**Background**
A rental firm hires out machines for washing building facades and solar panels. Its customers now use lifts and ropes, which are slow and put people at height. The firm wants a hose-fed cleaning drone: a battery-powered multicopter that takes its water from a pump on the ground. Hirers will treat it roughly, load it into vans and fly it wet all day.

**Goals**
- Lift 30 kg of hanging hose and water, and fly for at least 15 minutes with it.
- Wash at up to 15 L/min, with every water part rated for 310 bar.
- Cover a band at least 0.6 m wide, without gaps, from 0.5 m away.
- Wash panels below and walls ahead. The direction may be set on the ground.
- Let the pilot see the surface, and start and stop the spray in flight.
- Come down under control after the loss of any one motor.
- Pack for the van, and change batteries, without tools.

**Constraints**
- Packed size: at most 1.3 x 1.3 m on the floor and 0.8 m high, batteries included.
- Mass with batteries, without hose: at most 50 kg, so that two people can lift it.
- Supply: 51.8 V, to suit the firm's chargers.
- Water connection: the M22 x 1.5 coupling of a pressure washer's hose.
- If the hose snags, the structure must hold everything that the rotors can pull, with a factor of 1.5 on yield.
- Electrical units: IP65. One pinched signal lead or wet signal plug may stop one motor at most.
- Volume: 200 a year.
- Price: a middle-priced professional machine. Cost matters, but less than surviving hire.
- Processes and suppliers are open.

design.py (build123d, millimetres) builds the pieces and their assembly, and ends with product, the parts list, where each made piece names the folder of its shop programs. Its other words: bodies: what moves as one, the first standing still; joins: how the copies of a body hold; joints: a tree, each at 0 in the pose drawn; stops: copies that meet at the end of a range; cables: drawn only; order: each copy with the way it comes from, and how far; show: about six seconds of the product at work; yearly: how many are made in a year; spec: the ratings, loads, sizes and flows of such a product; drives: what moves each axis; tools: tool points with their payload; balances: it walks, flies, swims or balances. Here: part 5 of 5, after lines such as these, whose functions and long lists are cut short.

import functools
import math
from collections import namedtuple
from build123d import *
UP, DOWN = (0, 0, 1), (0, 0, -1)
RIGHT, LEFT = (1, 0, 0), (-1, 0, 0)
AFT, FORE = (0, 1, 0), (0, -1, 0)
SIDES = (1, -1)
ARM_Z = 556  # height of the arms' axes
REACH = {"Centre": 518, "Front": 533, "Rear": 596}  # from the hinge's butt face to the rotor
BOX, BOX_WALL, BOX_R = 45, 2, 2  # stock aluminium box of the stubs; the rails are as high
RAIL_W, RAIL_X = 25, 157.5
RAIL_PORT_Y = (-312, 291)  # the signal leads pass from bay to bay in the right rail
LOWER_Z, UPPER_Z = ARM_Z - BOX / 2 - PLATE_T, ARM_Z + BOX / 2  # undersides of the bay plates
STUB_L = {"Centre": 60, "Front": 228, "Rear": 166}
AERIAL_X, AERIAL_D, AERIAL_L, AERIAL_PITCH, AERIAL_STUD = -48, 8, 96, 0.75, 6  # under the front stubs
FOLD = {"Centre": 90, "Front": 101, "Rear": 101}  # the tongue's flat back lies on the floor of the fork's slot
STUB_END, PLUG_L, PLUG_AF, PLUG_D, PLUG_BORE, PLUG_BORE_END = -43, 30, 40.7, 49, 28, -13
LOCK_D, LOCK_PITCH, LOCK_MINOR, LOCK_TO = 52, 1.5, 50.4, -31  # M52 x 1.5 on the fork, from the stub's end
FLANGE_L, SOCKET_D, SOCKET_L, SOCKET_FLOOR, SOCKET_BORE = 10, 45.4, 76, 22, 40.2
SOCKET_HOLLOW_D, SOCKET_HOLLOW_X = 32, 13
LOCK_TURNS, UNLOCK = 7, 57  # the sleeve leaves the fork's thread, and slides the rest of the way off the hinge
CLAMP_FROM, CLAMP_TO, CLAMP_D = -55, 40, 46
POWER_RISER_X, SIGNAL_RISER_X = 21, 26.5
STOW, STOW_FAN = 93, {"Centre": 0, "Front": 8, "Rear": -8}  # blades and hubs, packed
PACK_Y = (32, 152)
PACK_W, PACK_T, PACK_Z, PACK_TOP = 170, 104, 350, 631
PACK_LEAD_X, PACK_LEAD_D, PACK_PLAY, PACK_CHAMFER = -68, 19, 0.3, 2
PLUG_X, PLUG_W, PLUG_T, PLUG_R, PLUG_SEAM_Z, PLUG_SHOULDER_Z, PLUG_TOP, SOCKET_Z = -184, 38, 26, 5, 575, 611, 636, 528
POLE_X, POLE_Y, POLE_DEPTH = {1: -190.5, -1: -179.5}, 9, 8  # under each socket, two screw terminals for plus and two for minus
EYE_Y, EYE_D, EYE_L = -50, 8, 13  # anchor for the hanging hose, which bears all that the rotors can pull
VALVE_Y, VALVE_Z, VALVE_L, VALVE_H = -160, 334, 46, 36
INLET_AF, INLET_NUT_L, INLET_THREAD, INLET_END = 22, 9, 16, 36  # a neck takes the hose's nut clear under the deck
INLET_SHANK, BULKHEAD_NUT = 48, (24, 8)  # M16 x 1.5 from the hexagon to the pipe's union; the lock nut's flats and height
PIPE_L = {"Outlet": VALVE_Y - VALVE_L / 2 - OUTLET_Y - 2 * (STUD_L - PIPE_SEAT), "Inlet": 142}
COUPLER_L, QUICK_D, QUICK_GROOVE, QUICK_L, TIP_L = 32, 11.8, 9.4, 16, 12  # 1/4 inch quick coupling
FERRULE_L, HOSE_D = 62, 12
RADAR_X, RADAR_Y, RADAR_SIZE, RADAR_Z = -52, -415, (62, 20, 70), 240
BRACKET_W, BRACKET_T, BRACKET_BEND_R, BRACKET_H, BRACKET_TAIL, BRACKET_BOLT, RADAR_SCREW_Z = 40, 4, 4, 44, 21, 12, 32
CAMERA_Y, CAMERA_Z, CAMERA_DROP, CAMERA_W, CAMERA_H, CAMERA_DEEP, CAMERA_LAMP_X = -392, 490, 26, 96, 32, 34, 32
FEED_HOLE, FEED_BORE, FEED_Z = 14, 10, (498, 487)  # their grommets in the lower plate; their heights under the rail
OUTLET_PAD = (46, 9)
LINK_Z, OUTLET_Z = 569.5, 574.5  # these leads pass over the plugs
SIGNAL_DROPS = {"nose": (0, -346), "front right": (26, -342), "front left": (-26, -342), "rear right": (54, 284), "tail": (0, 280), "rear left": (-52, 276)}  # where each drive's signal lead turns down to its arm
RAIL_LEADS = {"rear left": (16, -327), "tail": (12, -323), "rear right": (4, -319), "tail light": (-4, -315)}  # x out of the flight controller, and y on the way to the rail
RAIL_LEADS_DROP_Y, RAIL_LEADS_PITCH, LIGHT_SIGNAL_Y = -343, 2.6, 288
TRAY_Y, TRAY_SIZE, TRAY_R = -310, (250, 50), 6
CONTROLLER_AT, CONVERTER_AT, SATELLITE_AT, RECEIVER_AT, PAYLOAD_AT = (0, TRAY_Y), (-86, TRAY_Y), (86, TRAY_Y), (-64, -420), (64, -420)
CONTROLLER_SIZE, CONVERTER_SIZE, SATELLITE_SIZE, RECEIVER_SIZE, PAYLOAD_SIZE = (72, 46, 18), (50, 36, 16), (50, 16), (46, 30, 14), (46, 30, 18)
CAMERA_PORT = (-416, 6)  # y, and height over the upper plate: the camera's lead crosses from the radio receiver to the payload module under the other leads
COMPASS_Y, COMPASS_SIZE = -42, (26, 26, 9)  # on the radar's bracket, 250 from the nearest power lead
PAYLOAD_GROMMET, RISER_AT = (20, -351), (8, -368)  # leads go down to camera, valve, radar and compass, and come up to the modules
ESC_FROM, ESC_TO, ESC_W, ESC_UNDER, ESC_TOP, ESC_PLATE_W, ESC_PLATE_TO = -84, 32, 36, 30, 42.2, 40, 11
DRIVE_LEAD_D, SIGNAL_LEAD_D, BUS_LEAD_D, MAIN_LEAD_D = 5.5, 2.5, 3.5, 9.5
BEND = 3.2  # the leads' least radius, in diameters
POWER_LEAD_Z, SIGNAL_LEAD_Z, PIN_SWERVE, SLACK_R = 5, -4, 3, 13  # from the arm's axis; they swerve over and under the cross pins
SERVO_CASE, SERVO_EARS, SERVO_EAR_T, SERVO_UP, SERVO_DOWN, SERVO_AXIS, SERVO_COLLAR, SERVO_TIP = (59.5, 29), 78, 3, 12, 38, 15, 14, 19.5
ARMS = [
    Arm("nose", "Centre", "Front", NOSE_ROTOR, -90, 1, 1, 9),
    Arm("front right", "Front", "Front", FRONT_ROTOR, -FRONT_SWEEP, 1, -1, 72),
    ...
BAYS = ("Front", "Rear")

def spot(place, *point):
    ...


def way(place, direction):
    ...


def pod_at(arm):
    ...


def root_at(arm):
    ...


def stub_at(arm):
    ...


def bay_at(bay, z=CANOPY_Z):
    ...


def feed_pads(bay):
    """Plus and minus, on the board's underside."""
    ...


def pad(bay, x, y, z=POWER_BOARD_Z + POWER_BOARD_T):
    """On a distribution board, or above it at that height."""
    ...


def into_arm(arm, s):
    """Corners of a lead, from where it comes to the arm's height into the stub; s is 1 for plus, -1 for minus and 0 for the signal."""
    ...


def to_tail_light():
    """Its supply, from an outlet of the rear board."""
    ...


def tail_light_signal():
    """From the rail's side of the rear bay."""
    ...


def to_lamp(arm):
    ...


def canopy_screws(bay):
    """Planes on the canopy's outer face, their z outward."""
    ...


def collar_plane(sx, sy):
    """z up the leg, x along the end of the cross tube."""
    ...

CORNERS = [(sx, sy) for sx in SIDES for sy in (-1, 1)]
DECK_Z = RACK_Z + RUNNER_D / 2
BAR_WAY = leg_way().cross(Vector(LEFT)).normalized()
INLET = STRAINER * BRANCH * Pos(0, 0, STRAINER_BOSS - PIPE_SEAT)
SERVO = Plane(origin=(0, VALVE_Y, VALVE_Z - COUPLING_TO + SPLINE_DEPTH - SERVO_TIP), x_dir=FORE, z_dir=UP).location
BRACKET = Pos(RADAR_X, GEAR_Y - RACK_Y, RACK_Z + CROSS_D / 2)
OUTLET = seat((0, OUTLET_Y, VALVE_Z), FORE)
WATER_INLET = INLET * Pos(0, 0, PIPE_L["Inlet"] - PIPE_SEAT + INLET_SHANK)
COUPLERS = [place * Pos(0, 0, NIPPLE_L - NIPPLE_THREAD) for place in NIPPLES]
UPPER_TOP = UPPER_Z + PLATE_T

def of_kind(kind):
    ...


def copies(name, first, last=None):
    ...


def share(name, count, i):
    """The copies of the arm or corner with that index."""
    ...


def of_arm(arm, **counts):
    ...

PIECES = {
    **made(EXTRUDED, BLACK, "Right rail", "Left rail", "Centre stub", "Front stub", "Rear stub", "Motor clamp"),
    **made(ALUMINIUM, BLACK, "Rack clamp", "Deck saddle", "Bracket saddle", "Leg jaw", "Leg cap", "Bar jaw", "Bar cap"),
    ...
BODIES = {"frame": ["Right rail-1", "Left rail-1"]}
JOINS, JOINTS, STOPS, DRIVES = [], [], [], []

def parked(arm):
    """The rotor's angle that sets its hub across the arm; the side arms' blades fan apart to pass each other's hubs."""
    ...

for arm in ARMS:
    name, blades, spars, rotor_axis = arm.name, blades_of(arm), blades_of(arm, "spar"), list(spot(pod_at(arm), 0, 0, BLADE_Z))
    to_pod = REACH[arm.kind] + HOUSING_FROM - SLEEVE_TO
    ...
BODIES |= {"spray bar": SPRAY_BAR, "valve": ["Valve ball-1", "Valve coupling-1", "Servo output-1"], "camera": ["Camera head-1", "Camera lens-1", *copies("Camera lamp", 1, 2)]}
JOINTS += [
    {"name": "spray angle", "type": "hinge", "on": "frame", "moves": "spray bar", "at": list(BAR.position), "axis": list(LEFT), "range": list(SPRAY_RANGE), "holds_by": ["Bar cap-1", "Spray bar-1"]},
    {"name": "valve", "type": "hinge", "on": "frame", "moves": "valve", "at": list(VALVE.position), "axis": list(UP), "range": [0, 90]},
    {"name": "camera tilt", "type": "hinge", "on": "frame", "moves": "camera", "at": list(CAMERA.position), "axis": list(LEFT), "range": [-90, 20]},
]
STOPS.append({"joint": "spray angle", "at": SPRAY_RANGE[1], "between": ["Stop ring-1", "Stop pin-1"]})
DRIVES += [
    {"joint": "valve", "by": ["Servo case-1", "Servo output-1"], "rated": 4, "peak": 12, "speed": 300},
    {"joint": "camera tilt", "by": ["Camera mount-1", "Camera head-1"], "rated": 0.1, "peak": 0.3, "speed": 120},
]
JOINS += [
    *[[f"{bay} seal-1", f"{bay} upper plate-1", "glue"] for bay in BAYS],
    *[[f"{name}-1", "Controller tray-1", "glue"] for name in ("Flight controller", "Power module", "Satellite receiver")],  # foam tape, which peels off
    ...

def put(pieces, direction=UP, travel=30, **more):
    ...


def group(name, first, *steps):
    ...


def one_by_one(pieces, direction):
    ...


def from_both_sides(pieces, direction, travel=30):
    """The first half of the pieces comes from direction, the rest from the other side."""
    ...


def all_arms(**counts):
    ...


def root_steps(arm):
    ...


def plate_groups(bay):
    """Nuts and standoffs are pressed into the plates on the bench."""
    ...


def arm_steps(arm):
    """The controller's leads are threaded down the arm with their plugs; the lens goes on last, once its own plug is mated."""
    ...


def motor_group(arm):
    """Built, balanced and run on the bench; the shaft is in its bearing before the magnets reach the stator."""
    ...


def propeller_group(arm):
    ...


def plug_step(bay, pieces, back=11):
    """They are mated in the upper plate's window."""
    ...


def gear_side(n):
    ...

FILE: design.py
def rack_clamp_steps(i):
    sx, sy = CORNERS[i]
    side = collar_plane(sx, sy).y_dir
    return [*from_both_sides(share("Rack clamp", 2, i), side, 20), put(f"Rack bolt-{i + 1}", side * (-sx * sy), 40), put(f"Rack nut-{i + 1}", side * (sx * sy), 14)]


PIPE_WAY = way(INLET, UP)
ORDER = [
    {"put": ["Left rail-1"]}, put(copies("Cross member", 1, 4), RIGHT), put("Right rail-1", RIGHT), put(copies("Rail grommet", 1, 2), LEFT, 8),
    *from_both_sides(copies("Rail spacer", 1, 16), RIGHT), *from_both_sides(copies("Rail screw", 1, 8), RIGHT, 40), put(copies("Spare hole screw", 1, 2), RIGHT, 8),
    put(copies("Leg socket", 1, 4), DOWN, 50), *from_both_sides(copies("Leg socket screw", 1, 8), RIGHT, 45),
    put(copies("Cage side", 1, 4), DOWN, 50), put(copies("Cage bolt", 1, 12), FORE, 24), put(copies("Cage nut", 1, 12), AFT, 12),
    *from_both_sides(copies("Tie spacer", 1, 4), RIGHT, 14), put(copies("Cage tie", 1, 4), FORE, 20), put(copies("Tie nut", 1, 4), AFT, 10),
    *from_both_sides(copies("Flange screw", 1, 8), FORE, 12), *from_both_sides(copies("Flange nut", 1, 8), AFT, 10),
    put(copies("Cage floor", 1, 2), DOWN, 35),
    *[put(share(name, 2, i) + share(name, 2, i + 2), (sense * s, 0, 0), 12) for name, sense in (("Floor screw", 1), ("Floor nut", -1)) for i, s in enumerate(SIDES)],
    put(copies("Rivet nut", 1, 8), LEFT, 14), put(copies("Battery socket", 1, 2), LEFT), put(copies("Socket screw", 1, 8), LEFT, 16),

    *[step for bay in BAYS for step in plate_groups(bay)], put([f"@{bay} lower" for bay in BAYS], DOWN), put(["Payload grommet-1", *copies("Feed grommet", 1, 4)], DOWN, 8), put("Tail light-1", DOWN),
    put(copies("Distribution board", 1, 2)), put(copies("Board screw", 1, 8)),
    *[step for arm in ARMS for step in root_steps(arm)],
    put(copies("Frame spacer", 1, 28), UP, 50), put([f"@{bay} upper" for bay in BAYS], UP, 50), put(copies("Frame pin", 1, 20), UP, 55),
    put(copies("Frame bolt", 1, 28), UP, 65), put(copies("Frame nut", 1, 28), DOWN, 12),
    put([copy for arm in ARMS for copy in of_arm(arm, Fork_screw=4)[:2]], UP, 16), put([copy for arm in ARMS for copy in of_arm(arm, Fork_screw=4)[2:]], DOWN, 16),
    put(["Camera mount-1", *BODIES["camera"]], DOWN), put(copies("Camera screw", 1, 4), DOWN, 10),

    group(
        "valve unit", ["Valve body-1", "Valve ball-1"],
        put(["Strainer-1", "Strainer nut-1"], AFT, 14), put("Inlet pipe-1", PIPE_WAY, 14),
        *[put(piece, PIPE_WAY, PIPE_L["Inlet"] + 10) for piece in ("Cutting ring-3", "Union nut-3", "Pipe block-1", "Union nut-4", "Cutting ring-4")],
        put("Outlet pipe-1", FORE, 14), *[put(piece, FORE, PIPE_L["Outlet"] + 10) for piece in ("Cutting ring-2", "Union nut-2", "Union nut-1", "Cutting ring-1")], put(["Outlet coupler-1", "Hose plug-1"], FORE, 14),
        *from_both_sides(copies("Valve cheek", 1, 2), RIGHT), *from_both_sides(copies("Valve screw", 1, 8), RIGHT, 12), *from_both_sides(copies("Block screw", 1, 4), RIGHT, 12),
        *from_both_sides(copies("Cheek angle", 1, 8), RIGHT), *from_both_sides(copies("Cheek screw", 1, 8), RIGHT, 10),
        group("servo", ["Servo case-1", "Servo output-1"], put(copies("Servo mount", 1, 2), DOWN, 45), *one_by_one([copies("Servo washer", 1, 4), copies("Servo screw", 1, 4), "Valve coupling-1"], UP)),
        put("@servo", FORE, 90), *from_both_sides(copies("Mount screw", 1, 4), RIGHT, 12),
    ),
    group("inlet", "Inlet bracket-1", put("Water inlet-1", PIPE_WAY, INLET_SHANK + 10), put("Bulkhead nut-1", -PIPE_WAY, INLET_SHANK)),
    group(
        "deck", "Valve deck-1", put("Hose eye-1", DOWN, 18), put("Eye nut-1", UP, 14), put("@inlet", PIPE_WAY, 50), put(copies("Inlet bracket screw", 1, 3), UP, 16),
        put("@valve unit", -PIPE_WAY, 40), put(copies("Deck screw", 1, 8), UP, 10),
    ),
    gear_side(1), gear_side(2),
    put(["@gear side 1", "@gear side 2"], DOWN, 40), *from_both_sides(copies("Leg bolt", 1, 4), RIGHT, 45), *from_both_sides(copies("Leg nut", 1, 4), LEFT, 12),
    group(
        "rack", "Cross tube-1", put(copies("Rack runner", 1, 2), AFT, 12), put("Cross tube-2", AFT, 12),
        put("@deck"), put(copies("Deck saddle", 1, 4), DOWN), put(copies("Saddle screw", 1, 8), UP, 16),
        group("radar", "Radar bracket-1", put("Radar-1", FORE), put(copies("Radar screw", 1, 2), AFT, 12), put("Compass-1")),
        put("@radar"), put(copies("Bracket saddle", 1, 2), DOWN), put(copies("Bracket screw", 1, 4), UP, 16),
    ),
    put("@rack", DOWN, 160), *[step for i in range(len(CORNERS)) for step in rack_clamp_steps(i)],

    group(
        "spray bar", "Spray bar-1", *from_both_sides(copies("Stop ring", 1, 2), RIGHT, 90), *from_both_sides(copies("Bar plug", 1, 2), RIGHT, 10), put(copies("Bar nipple", 1, 5), DOWN, 8), put("Bar nipple-6", AFT, 8),
        *one_by_one([copies("Nipple seal", 1, 5), copies("Nozzle coupler", 1, 5) + copies("Nozzle tip", 1, 5)], DOWN), *one_by_one(["Nipple seal-6", "Hose nut-1"], AFT),
    ),
    *[group(f"cross clamp {n}", f"Bar jaw-{n}", *[put("Stop pin-1", LEFT, 10)] * (n == 1), put(f"Leg jaw-{n}", -BAR_WAY), put(f"Swivel screw-{n}", -BAR_WAY)) for n in (1, 2)],
    put(["@cross clamp 1", "@cross clamp 2"], BAR_WAY), put(copies("Leg cap", 1, 2), -BAR_WAY, 20), put(share("Jaw screw", 2, 0) + share("Jaw screw", 2, 2), -BAR_WAY, 16),
    put("@spray bar", BAR_WAY), put(copies("Bar cap", 1, 2), BAR_WAY), put(share("Jaw screw", 2, 1) + share("Jaw screw", 2, 3), BAR_WAY, 16),

    *[step for arm in ARMS for step in arm_steps(arm)],
    *[motor_group(arm) for arm in ARMS], put([f"@{arm.name} motor" for arm in ARMS]), put(all_arms(Base_screw=4), DOWN, 35),
    *[propeller_group(arm) for arm in ARMS], put([f"@{arm.name} propeller" for arm in ARMS]), put(all_arms(Hub_screw=4), UP, 40),
    plug_step("Front", copies("Signal plug", 1, 3), 42), plug_step("Front", copies("Drive plug", 1, 6)), plug_step("Rear", [*copies("Drive plug", 7, 12), *copies("Signal plug", 4, 8)]),
    put("Controller tray-1"), put(copies("Tray screw", 1, 4)),
    put([f"{name}-1" for name in ("Flight controller", "Power module", "Payload module", "Satellite receiver", "Radio receiver", "Front seal", "Rear seal")]),

    group("nose", "Front canopy-1", put("Nose panel-1", AFT, 10)), put(["@nose", "Rear canopy-1"], UP, 80),
    *[put(f"Canopy {piece}-{n}", out, 10) for n, out in enumerate([way(bay_at(bay), face.z_dir) for bay in BAYS for face in canopy_screws(bay)], 1) for piece in ("washer", "screw")],
    put(copies("Battery", 1, 2), UP, 240),
    put(["Battery screw-1", "Battery screw-3"], RIGHT, 14), put(["Battery screw-2", "Battery screw-4"], LEFT, 14), put(copies("Battery plug", 1, 2)),
]


# ---------------------------------------------------------------- cables
def lead(d, finish, *runs, radius=None):
    """A cable along straight runs with rounded corners; each run is a body and corners on it."""
    corners = [(body, Vector(p)) for body, *points in runs for p in points]
    legs = [(b - a).normalized() for (_, a), (_, b) in zip(corners, corners[1:])]
    points = [(*corners[0], legs[0])]
    for (body, p), before, after in zip(corners[1:], legs, legs[1:]):
        back = (radius or BEND * d) * math.tan(math.radians(before.get_angle(after)) / 2)
        points += [(body, p - before * back, before), (body, p + after * back, after)]
    points.append((*corners[-1], legs[-1]))
    apart = [b for a, b in zip([None, *points], points) if a is None or (a[1] - b[1]).length > 0.5]
    return {"d": d, "finish": finish, "through": [[body, [round(c, 2) for c in p], [round(c, 4) for c in heading]] for body, p, heading in apart]}


def through_rail(name, y):
    """A signal lead from the flight controller, down through the upper plate's window and along the right rail, to that y in the rear bay."""
    (x, lane), z = RAIL_LEADS[name], ARM_Z + RAIL_LEADS_PITCH * (list(RAIL_LEADS).index(name) - 1.5)
    front, rear = ([(RAIL_X - 70, across_y, LINK_Z), (RAIL_X - 35, port, z), (RAIL_X - 3, port, z)] for across_y, port in zip((lane, y), RAIL_PORT_Y))
    return [*from_controller(x, (x, RAIL_LEADS_DROP_Y)), (x, RAIL_LEADS_DROP_Y, LINK_Z), (x, lane, LINK_Z), *front, *rear[::-1]]


def drive_signal(arm):
    """Each drive has a lead of its own from the flight controller, as far as its stub."""
    drop, corners = SIGNAL_DROPS[arm.name], into_arm(arm, 0)
    return [*through_rail(arm.name, drop[1]), *corners] if arm.bay == "Rear" else [*from_controller(drop[0], drop), *corners[1:]]


def arm_leads(arm):
    body, root, pod = f"{arm.name} arm", root_at(arm), pod_at(arm)

    def to_controller(d, finish, s, phase, riser):
        """Two loose turns in the tube give the 30 that the fold draws out, and take it back."""
        y, z = 3 * s, POWER_LEAD_Z if s else SIGNAL_LEAD_Z
        first, last, past_pins = SOCKET_L + 50, REACH[arm.kind] - 115, z + math.copysign(PIN_SWERVE, z)
        slack = [spot(root * Rot(phase + 90 * k, 0, 0), first + (last - first) * k / 8, SLACK_R, 0) for k in range(9)]
        return lead(
            d, finish, ("frame", *(into_arm(arm, s) if s else drive_signal(arm)), spot(root, PLUG_BORE_END - 10, y, z)),
            (body, spot(root, SOCKET_HOLLOW_X + 2, y, z), spot(root, SOCKET_FLOOR + 10, y, past_pins), spot(root, SOCKET_L + 10, y, past_pins), *slack),
            (body, spot(pod, CLAMP_FROM - 15, y, z), spot(pod, *riser, z), spot(pod, *riser, ESC_UNDER)),
        )

    return [
        *[to_controller(DRIVE_LEAD_D, finish, s, 90 - 60 * s, (POWER_RISER_X, 3 * s)) for s, finish in POLES_OF],
        to_controller(SIGNAL_LEAD_D, "white plastic", 0, 270, (SIGNAL_RISER_X, 2)),
        lead(SIGNAL_LEAD_D, "black rubber", (body, *to_lamp(arm))),
    ]


def from_socket(n, s, along, z):
    """Down from a terminal of that pack's socket: s is the pole, along its place in the socket."""
    return [(POLE_X[s], PACK_Y[n] + along * POLE_Y, level) for level in (SOCKET_Z + POLE_DEPTH, z)]


def pack_leads(n):
    y = PACK_Y[n]
    leads = [lead(PACK_LEAD_D, "black fabric", ("frame", (PACK_LEAD_X, y, PACK_TOP), (PACK_LEAD_X, y, PACK_TOP + 60), (PLUG_X, y, PACK_TOP + 60), (PLUG_X, y, PLUG_TOP - 4)), radius=57)]
    for s, end in zip(SIDES, feed_pads(BAYS[n])):
        z = FEED_Z[end.X > 0]
        leads.append(on_frame(MAIN_LEAD_D, *from_socket(n, s, -SIDES[n], z), (POLE_X[s], end.Y, z), (end.X, end.Y, z), end, finish="black fabric"))
    return leads


def on_frame(d, *corners, finish="black rubber", **more):
    return lead(d, finish, ("frame", *corners), **more)


def from_controller(x, down_at):
    """Out of the flight controller's front."""
    return [(x, CONTROLLER_AT[1] - CONTROLLER_SIZE[1] / 2, MODULE_Z), (*down_at, MODULE_Z)]


def from_outlet(s, at, size):
    """From a fused outlet of the front board, up through the upper plate's window, to the nearer face of a module."""
    start, (x, y) = (s * OUTLET_PAD[0], OUTLET_PAD[1]), (s * RISER_AT[0], RISER_AT[1])
    face = at[1] + math.copysign(size[1] / 2, y - at[1])
    under = [pad("Front", *start), pad("Front", *start, OUTLET_Z), (x, TRAY_Y - 12, OUTLET_Z), (x, y, OUTLET_Z)]
    return on_frame(BUS_LEAD_D, *under, (x, y, MODULE_Z + 14), (at[0], y, MODULE_Z + 4), (at[0], face, MODULE_Z))


def from_payload_module(k):
    """One of three leads, side by side, out of its flank and down through the grommet under the nose."""
    x, y = GROMMET_X + 3.2 * k, PAYLOAD_AT[1] + 4 * (k - 1)
    return [(PAYLOAD_AT[0] - PAYLOAD_SIZE[0] / 2, y, MODULE_Z), (x, y, MODULE_Z), (x, GROMMET_Y - 1.5, MODULE_Z), (x, GROMMET_Y - 1.5, 516)]

def aerial_lead(s, arm):
    x, y, z, stub_place = RECEIVER_AT[0] + 12 + 3 * s, RISER_AT[1] + 4 - 4 * s, MODULE_Z - 4, stub_at(arm)
    inside = [spot(stub_place, -STUB_L["Front"] - 8, 0, -8), spot(stub_place, AERIAL_X, 0, -8), spot(stub_place, AERIAL_X, 0, AERIAL_STUD - BOX / 2)]
    return on_frame(SIGNAL_LEAD_D, (x, RECEIVER_AT[1] + RECEIVER_SIZE[1] / 2, z), (x, y, z), (4 * s - 22, y, z), (4 * s - 22, y, ARM_Z - 10), *inside)


POLES_OF = ((1, "red rubber"), (-1, "black rubber"))
MODULE_Z = UPPER_TOP + 10
GROMMET_X, GROMMET_Y = PAYLOAD_GROMMET
TO_RADAR = [Vector(30, -225, 445), Vector(10, -250, 355), Vector(-40, -240, 300)]
HOSE_FROM, HOSE_TO = spot(OUTLET, 0, 0, COUPLER_L + FERRULE_L), spot(COUPLERS[-1], 0, 0, FERRULE_L)

# Supply rails
#   51.8 V, 191 A in loaded hover and 660 A at full power: two 14S packs, each with a 300 A slow fuse. Each feeds one distribution board by its
# sleeved lead, keyed anti-spark plug and two sleeved 4 AWG leads, which lie in the rotors' wash under the left rail. Two more link the
#     sockets. All six are screwed to the sockets, so that a board comes out with its leads. Pulling the plugs isolates the drives.
#   51.8 V 2.5 A: two outlets on each board. Each has 30 mOhm in series, so that a dead short draws under 1,000 A, and a 5 A fuse that breaks 1,500 A.
#   12 V 3 A: the power module, on a fused outlet of the front board, supplies only the flight controller, its receivers and the compass.
#   12 V 10 A: the payload module, on the other fused outlet, supplies valve servo, camera and radar, each through a fuse of its own.
# Loads and their cables
#   Six motors: a speed controller in each pod (80 A, 120 A peak), two 10 AWG leads and a signal lead through tube, hinge and stub, each with a
#     sealed plug in the bay; the winding's pins plug into the controller; no brake or encoder. Lamp board: two cores from the controller.
#   Each signal lead is a PWM line with its own return, from an output of the flight controller to one opto-isolated input, so that a pinched
#     lead or a wet plug stops one motor only. The rear three run through the right rail. No signal passes a distribution board.
#   Valve servo, camera and radar: a multicore each from the payload module, through the grommet under the nose; the compass's goes with them.
#   Satellite and radio receivers, payload module: a multicore each to the flight controller; two coaxial leads to the aerials.
#   The flight controller's eight PWM outputs serve the six drives, the tail light and the valve servo. The camera's video, tilt and lamp lines
#     run from the radio receiver's camera port, by a multicore of their own, to the payload module, where they join the camera's lead
#   CAN joins the flight controller only to the satellite receiver, the compass and the radar.
#   Tail light: a fused outlet of the rear board, and a PWM line of its own. There is no stop button: disarming from the handset stops the motors.
# Cable ties, which relieve the leads at each grommet, leg and board, and the small plugs on the cased units are not drawn
CABLES = [
    *[cable for arm in ARMS for cable in arm_leads(arm)], *pack_leads(0), *pack_leads(1),
    *[on_frame(MAIN_LEAD_D, *from_socket(0, s, 1, FEED_Z[0]), *from_socket(1, s, -1, FEED_Z[0])[::-1], finish="black fabric") for s in SIDES],
    from_outlet(-1, CONVERTER_AT, CONVERTER_SIZE), from_outlet(1, PAYLOAD_AT, PAYLOAD_SIZE),
    on_frame(BUS_LEAD_D, (CONVERTER_AT[0] + CONVERTER_SIZE[0] / 2, CONVERTER_AT[1], MODULE_Z), (-CONTROLLER_SIZE[0] / 2, CONTROLLER_AT[1], MODULE_Z)),
    on_frame(BUS_LEAD_D, (SATELLITE_AT[0] - SATELLITE_SIZE[0] / 2, SATELLITE_AT[1], MODULE_Z), (CONTROLLER_SIZE[0] / 2, CONTROLLER_AT[1], MODULE_Z)),
    on_frame(3, *from_controller(-30, (-30, RECEIVER_AT[1])), (RECEIVER_AT[0] + RECEIVER_SIZE[0] / 2, RECEIVER_AT[1], MODULE_Z)),
    on_frame(3, *from_controller(30, (30, PAYLOAD_AT[1] + 8)), (PAYLOAD_AT[0] - PAYLOAD_SIZE[0] / 2, PAYLOAD_AT[1] + 8, MODULE_Z)),
    on_frame(3, *[(x, CAMERA_PORT[0], UPPER_TOP + CAMERA_PORT[1]) for x in (RECEIVER_AT[0] + RECEIVER_SIZE[0] / 2, PAYLOAD_AT[0] - PAYLOAD_SIZE[0] / 2)]),
    *[aerial_lead(s, arm) for s, arm in zip(SIDES, of_kind("Front"))],
    on_frame(BUS_LEAD_D, *to_tail_light()), on_frame(SIGNAL_LEAD_D, *through_rail("tail light", LIGHT_SIGNAL_Y), *tail_light_signal(), finish="white plastic"),
    on_frame(3, *from_payload_module(1), (55, -240, 465), (55, -315, 425), (58, -380, 470), (56, CAMERA_Y, LOWER_Z - 13), (27, CAMERA_Y, LOWER_Z - 13)),
    on_frame(3, *from_payload_module(0), (24, -312, 480), (26, -275, 410), (8, -262, VALVE_Z), (8, -220, VALVE_Z - 8), *[spot(SERVO, x, 8, 4 - SERVO_DOWN) for x in (SERVO_AXIS + 32, SERVO_AXIS)]),
    on_frame(3, *from_payload_module(-1), (14, -330, 470), *[p + Vector(0, -4, 0) for p in TO_RADAR], (RADAR_X - 22, -300, RADAR_Z + 22), (RADAR_X - 22, RADAR_Y + RADAR_SIZE[1], RADAR_Z + 22)),
    on_frame(
        3, *from_controller(GROMMET_X, (GROMMET_X, GROMMET_Y + 3)), (GROMMET_X, GROMMET_Y + 3, 518), *TO_RADAR,
        spot(BRACKET, 0, 20, BRACKET_T + 12), *[spot(BRACKET, 0, COMPASS_Y + COMPASS_SIZE[1] / 2 + y, BRACKET_T + 5) for y in (15, 0)],
    ),
    lead(HOSE_D, "#1d2026 rubber", ("frame", HOSE_FROM, (0, -452, VALVE_Z), (6, -452, 254), (64, -252, 236)), ("spray bar", (0, -242, HOSE_TO.Z), HOSE_TO), radius=38),
]


# ---------------------------------------------------------------- at work: wash, land, and fold for the van
def spun(turns):
    return {f"{arm.name} rotor": 360 * turns + parked(arm) for arm in ARMS}


def locks(**moves):
    return {f"{arm.name} lock.{move}": value for arm in ARMS for move, value in moves.items()}


SHOW = [
    {"move": {"spray angle": 45, "camera tilt": -20}, "seconds": 0.7},
    {"light": True, "move": {**spun(3), "valve": 90}, "seconds": 1.2, "steady": True},
    {"move": {**spun(6), "camera tilt": -70}, "seconds": 1.2, "steady": True},
    {"move": {**spun(8), "valve": 0, "camera tilt": 0}, "seconds": 0.8},
    {"move": {**{f"{arm.name} blade {n}": turn for arm in ARMS for n, turn in ((1, STOW), (2, -STOW))}, **locks(turn=360 * LOCK_TURNS, slide=LOCK_PITCH * LOCK_TURNS), "spray angle": 0}, "seconds": 0.7},
    {"move": locks(slide=UNLOCK), "seconds": 0.3},
    {"move": {f"{arm.name} fold": FOLD["Rear"] for arm in of_kind("Rear")}, "seconds": 0.8},
    {"move": {f"{arm.name} fold": FOLD[arm.kind] for arm in ARMS if arm.kind != "Rear"}, "seconds": 0.8},
]

product = {
    "name": "Hose-fed cleaning hexacopter",
    "yearly": 200,
    "pieces": PIECES,
    "bodies": BODIES,
    "joins": JOINS,
    "joints": JOINTS,
    "stops": STOPS,
    "drives": DRIVES,
    "tools": [{"on": "Hose eye-1", "at": [0, EYE_Y, DECK_Z - 28], "payload_kg": 30}],
    "balances": True,
    "cables": CABLES,
    "order": ORDER,
    "show": SHOW,
    "spec": {
        "grams": 43000, "volts": 51.8, "watts": 9900,
        "ip": 65,  # of each unit, plug and dipped board; the bays drain, and the canopies only keep the spray off them
        "loads": [
            {"on": "Propeller hub-3", "newtons": 265, "way": list(UP)}, {"on": "Hose eye-1", "newtons": 1200, "way": list(DOWN)}, {"in": "Spray bar-1", "bar": 310},
            {"on": "Water inlet-1", "newtons": 300, "way": list(DOWN), "at": list(spot(WATER_INLET, 0, 0, INLET_END))},  # the hose's weight, should its tie to the eye slip
        ],
        "flows": [
            {"of": "water", "bar": 310, "in": list(spot(WATER_INLET, 0, 0, INLET_END - 3)), "out": list(HOSE_FROM + Vector(0, 3, 0)), "open": {"valve": 90}, "shut": {"valve": 0}, "bore": 5},
            {"of": "water", "bar": 310, "in": list(HOSE_TO - Vector(0, 3, 0)), "out": list(spot(COUPLERS[0], 0, 0, COUPLER_L)), "bore": 5},
        ],
    },
}
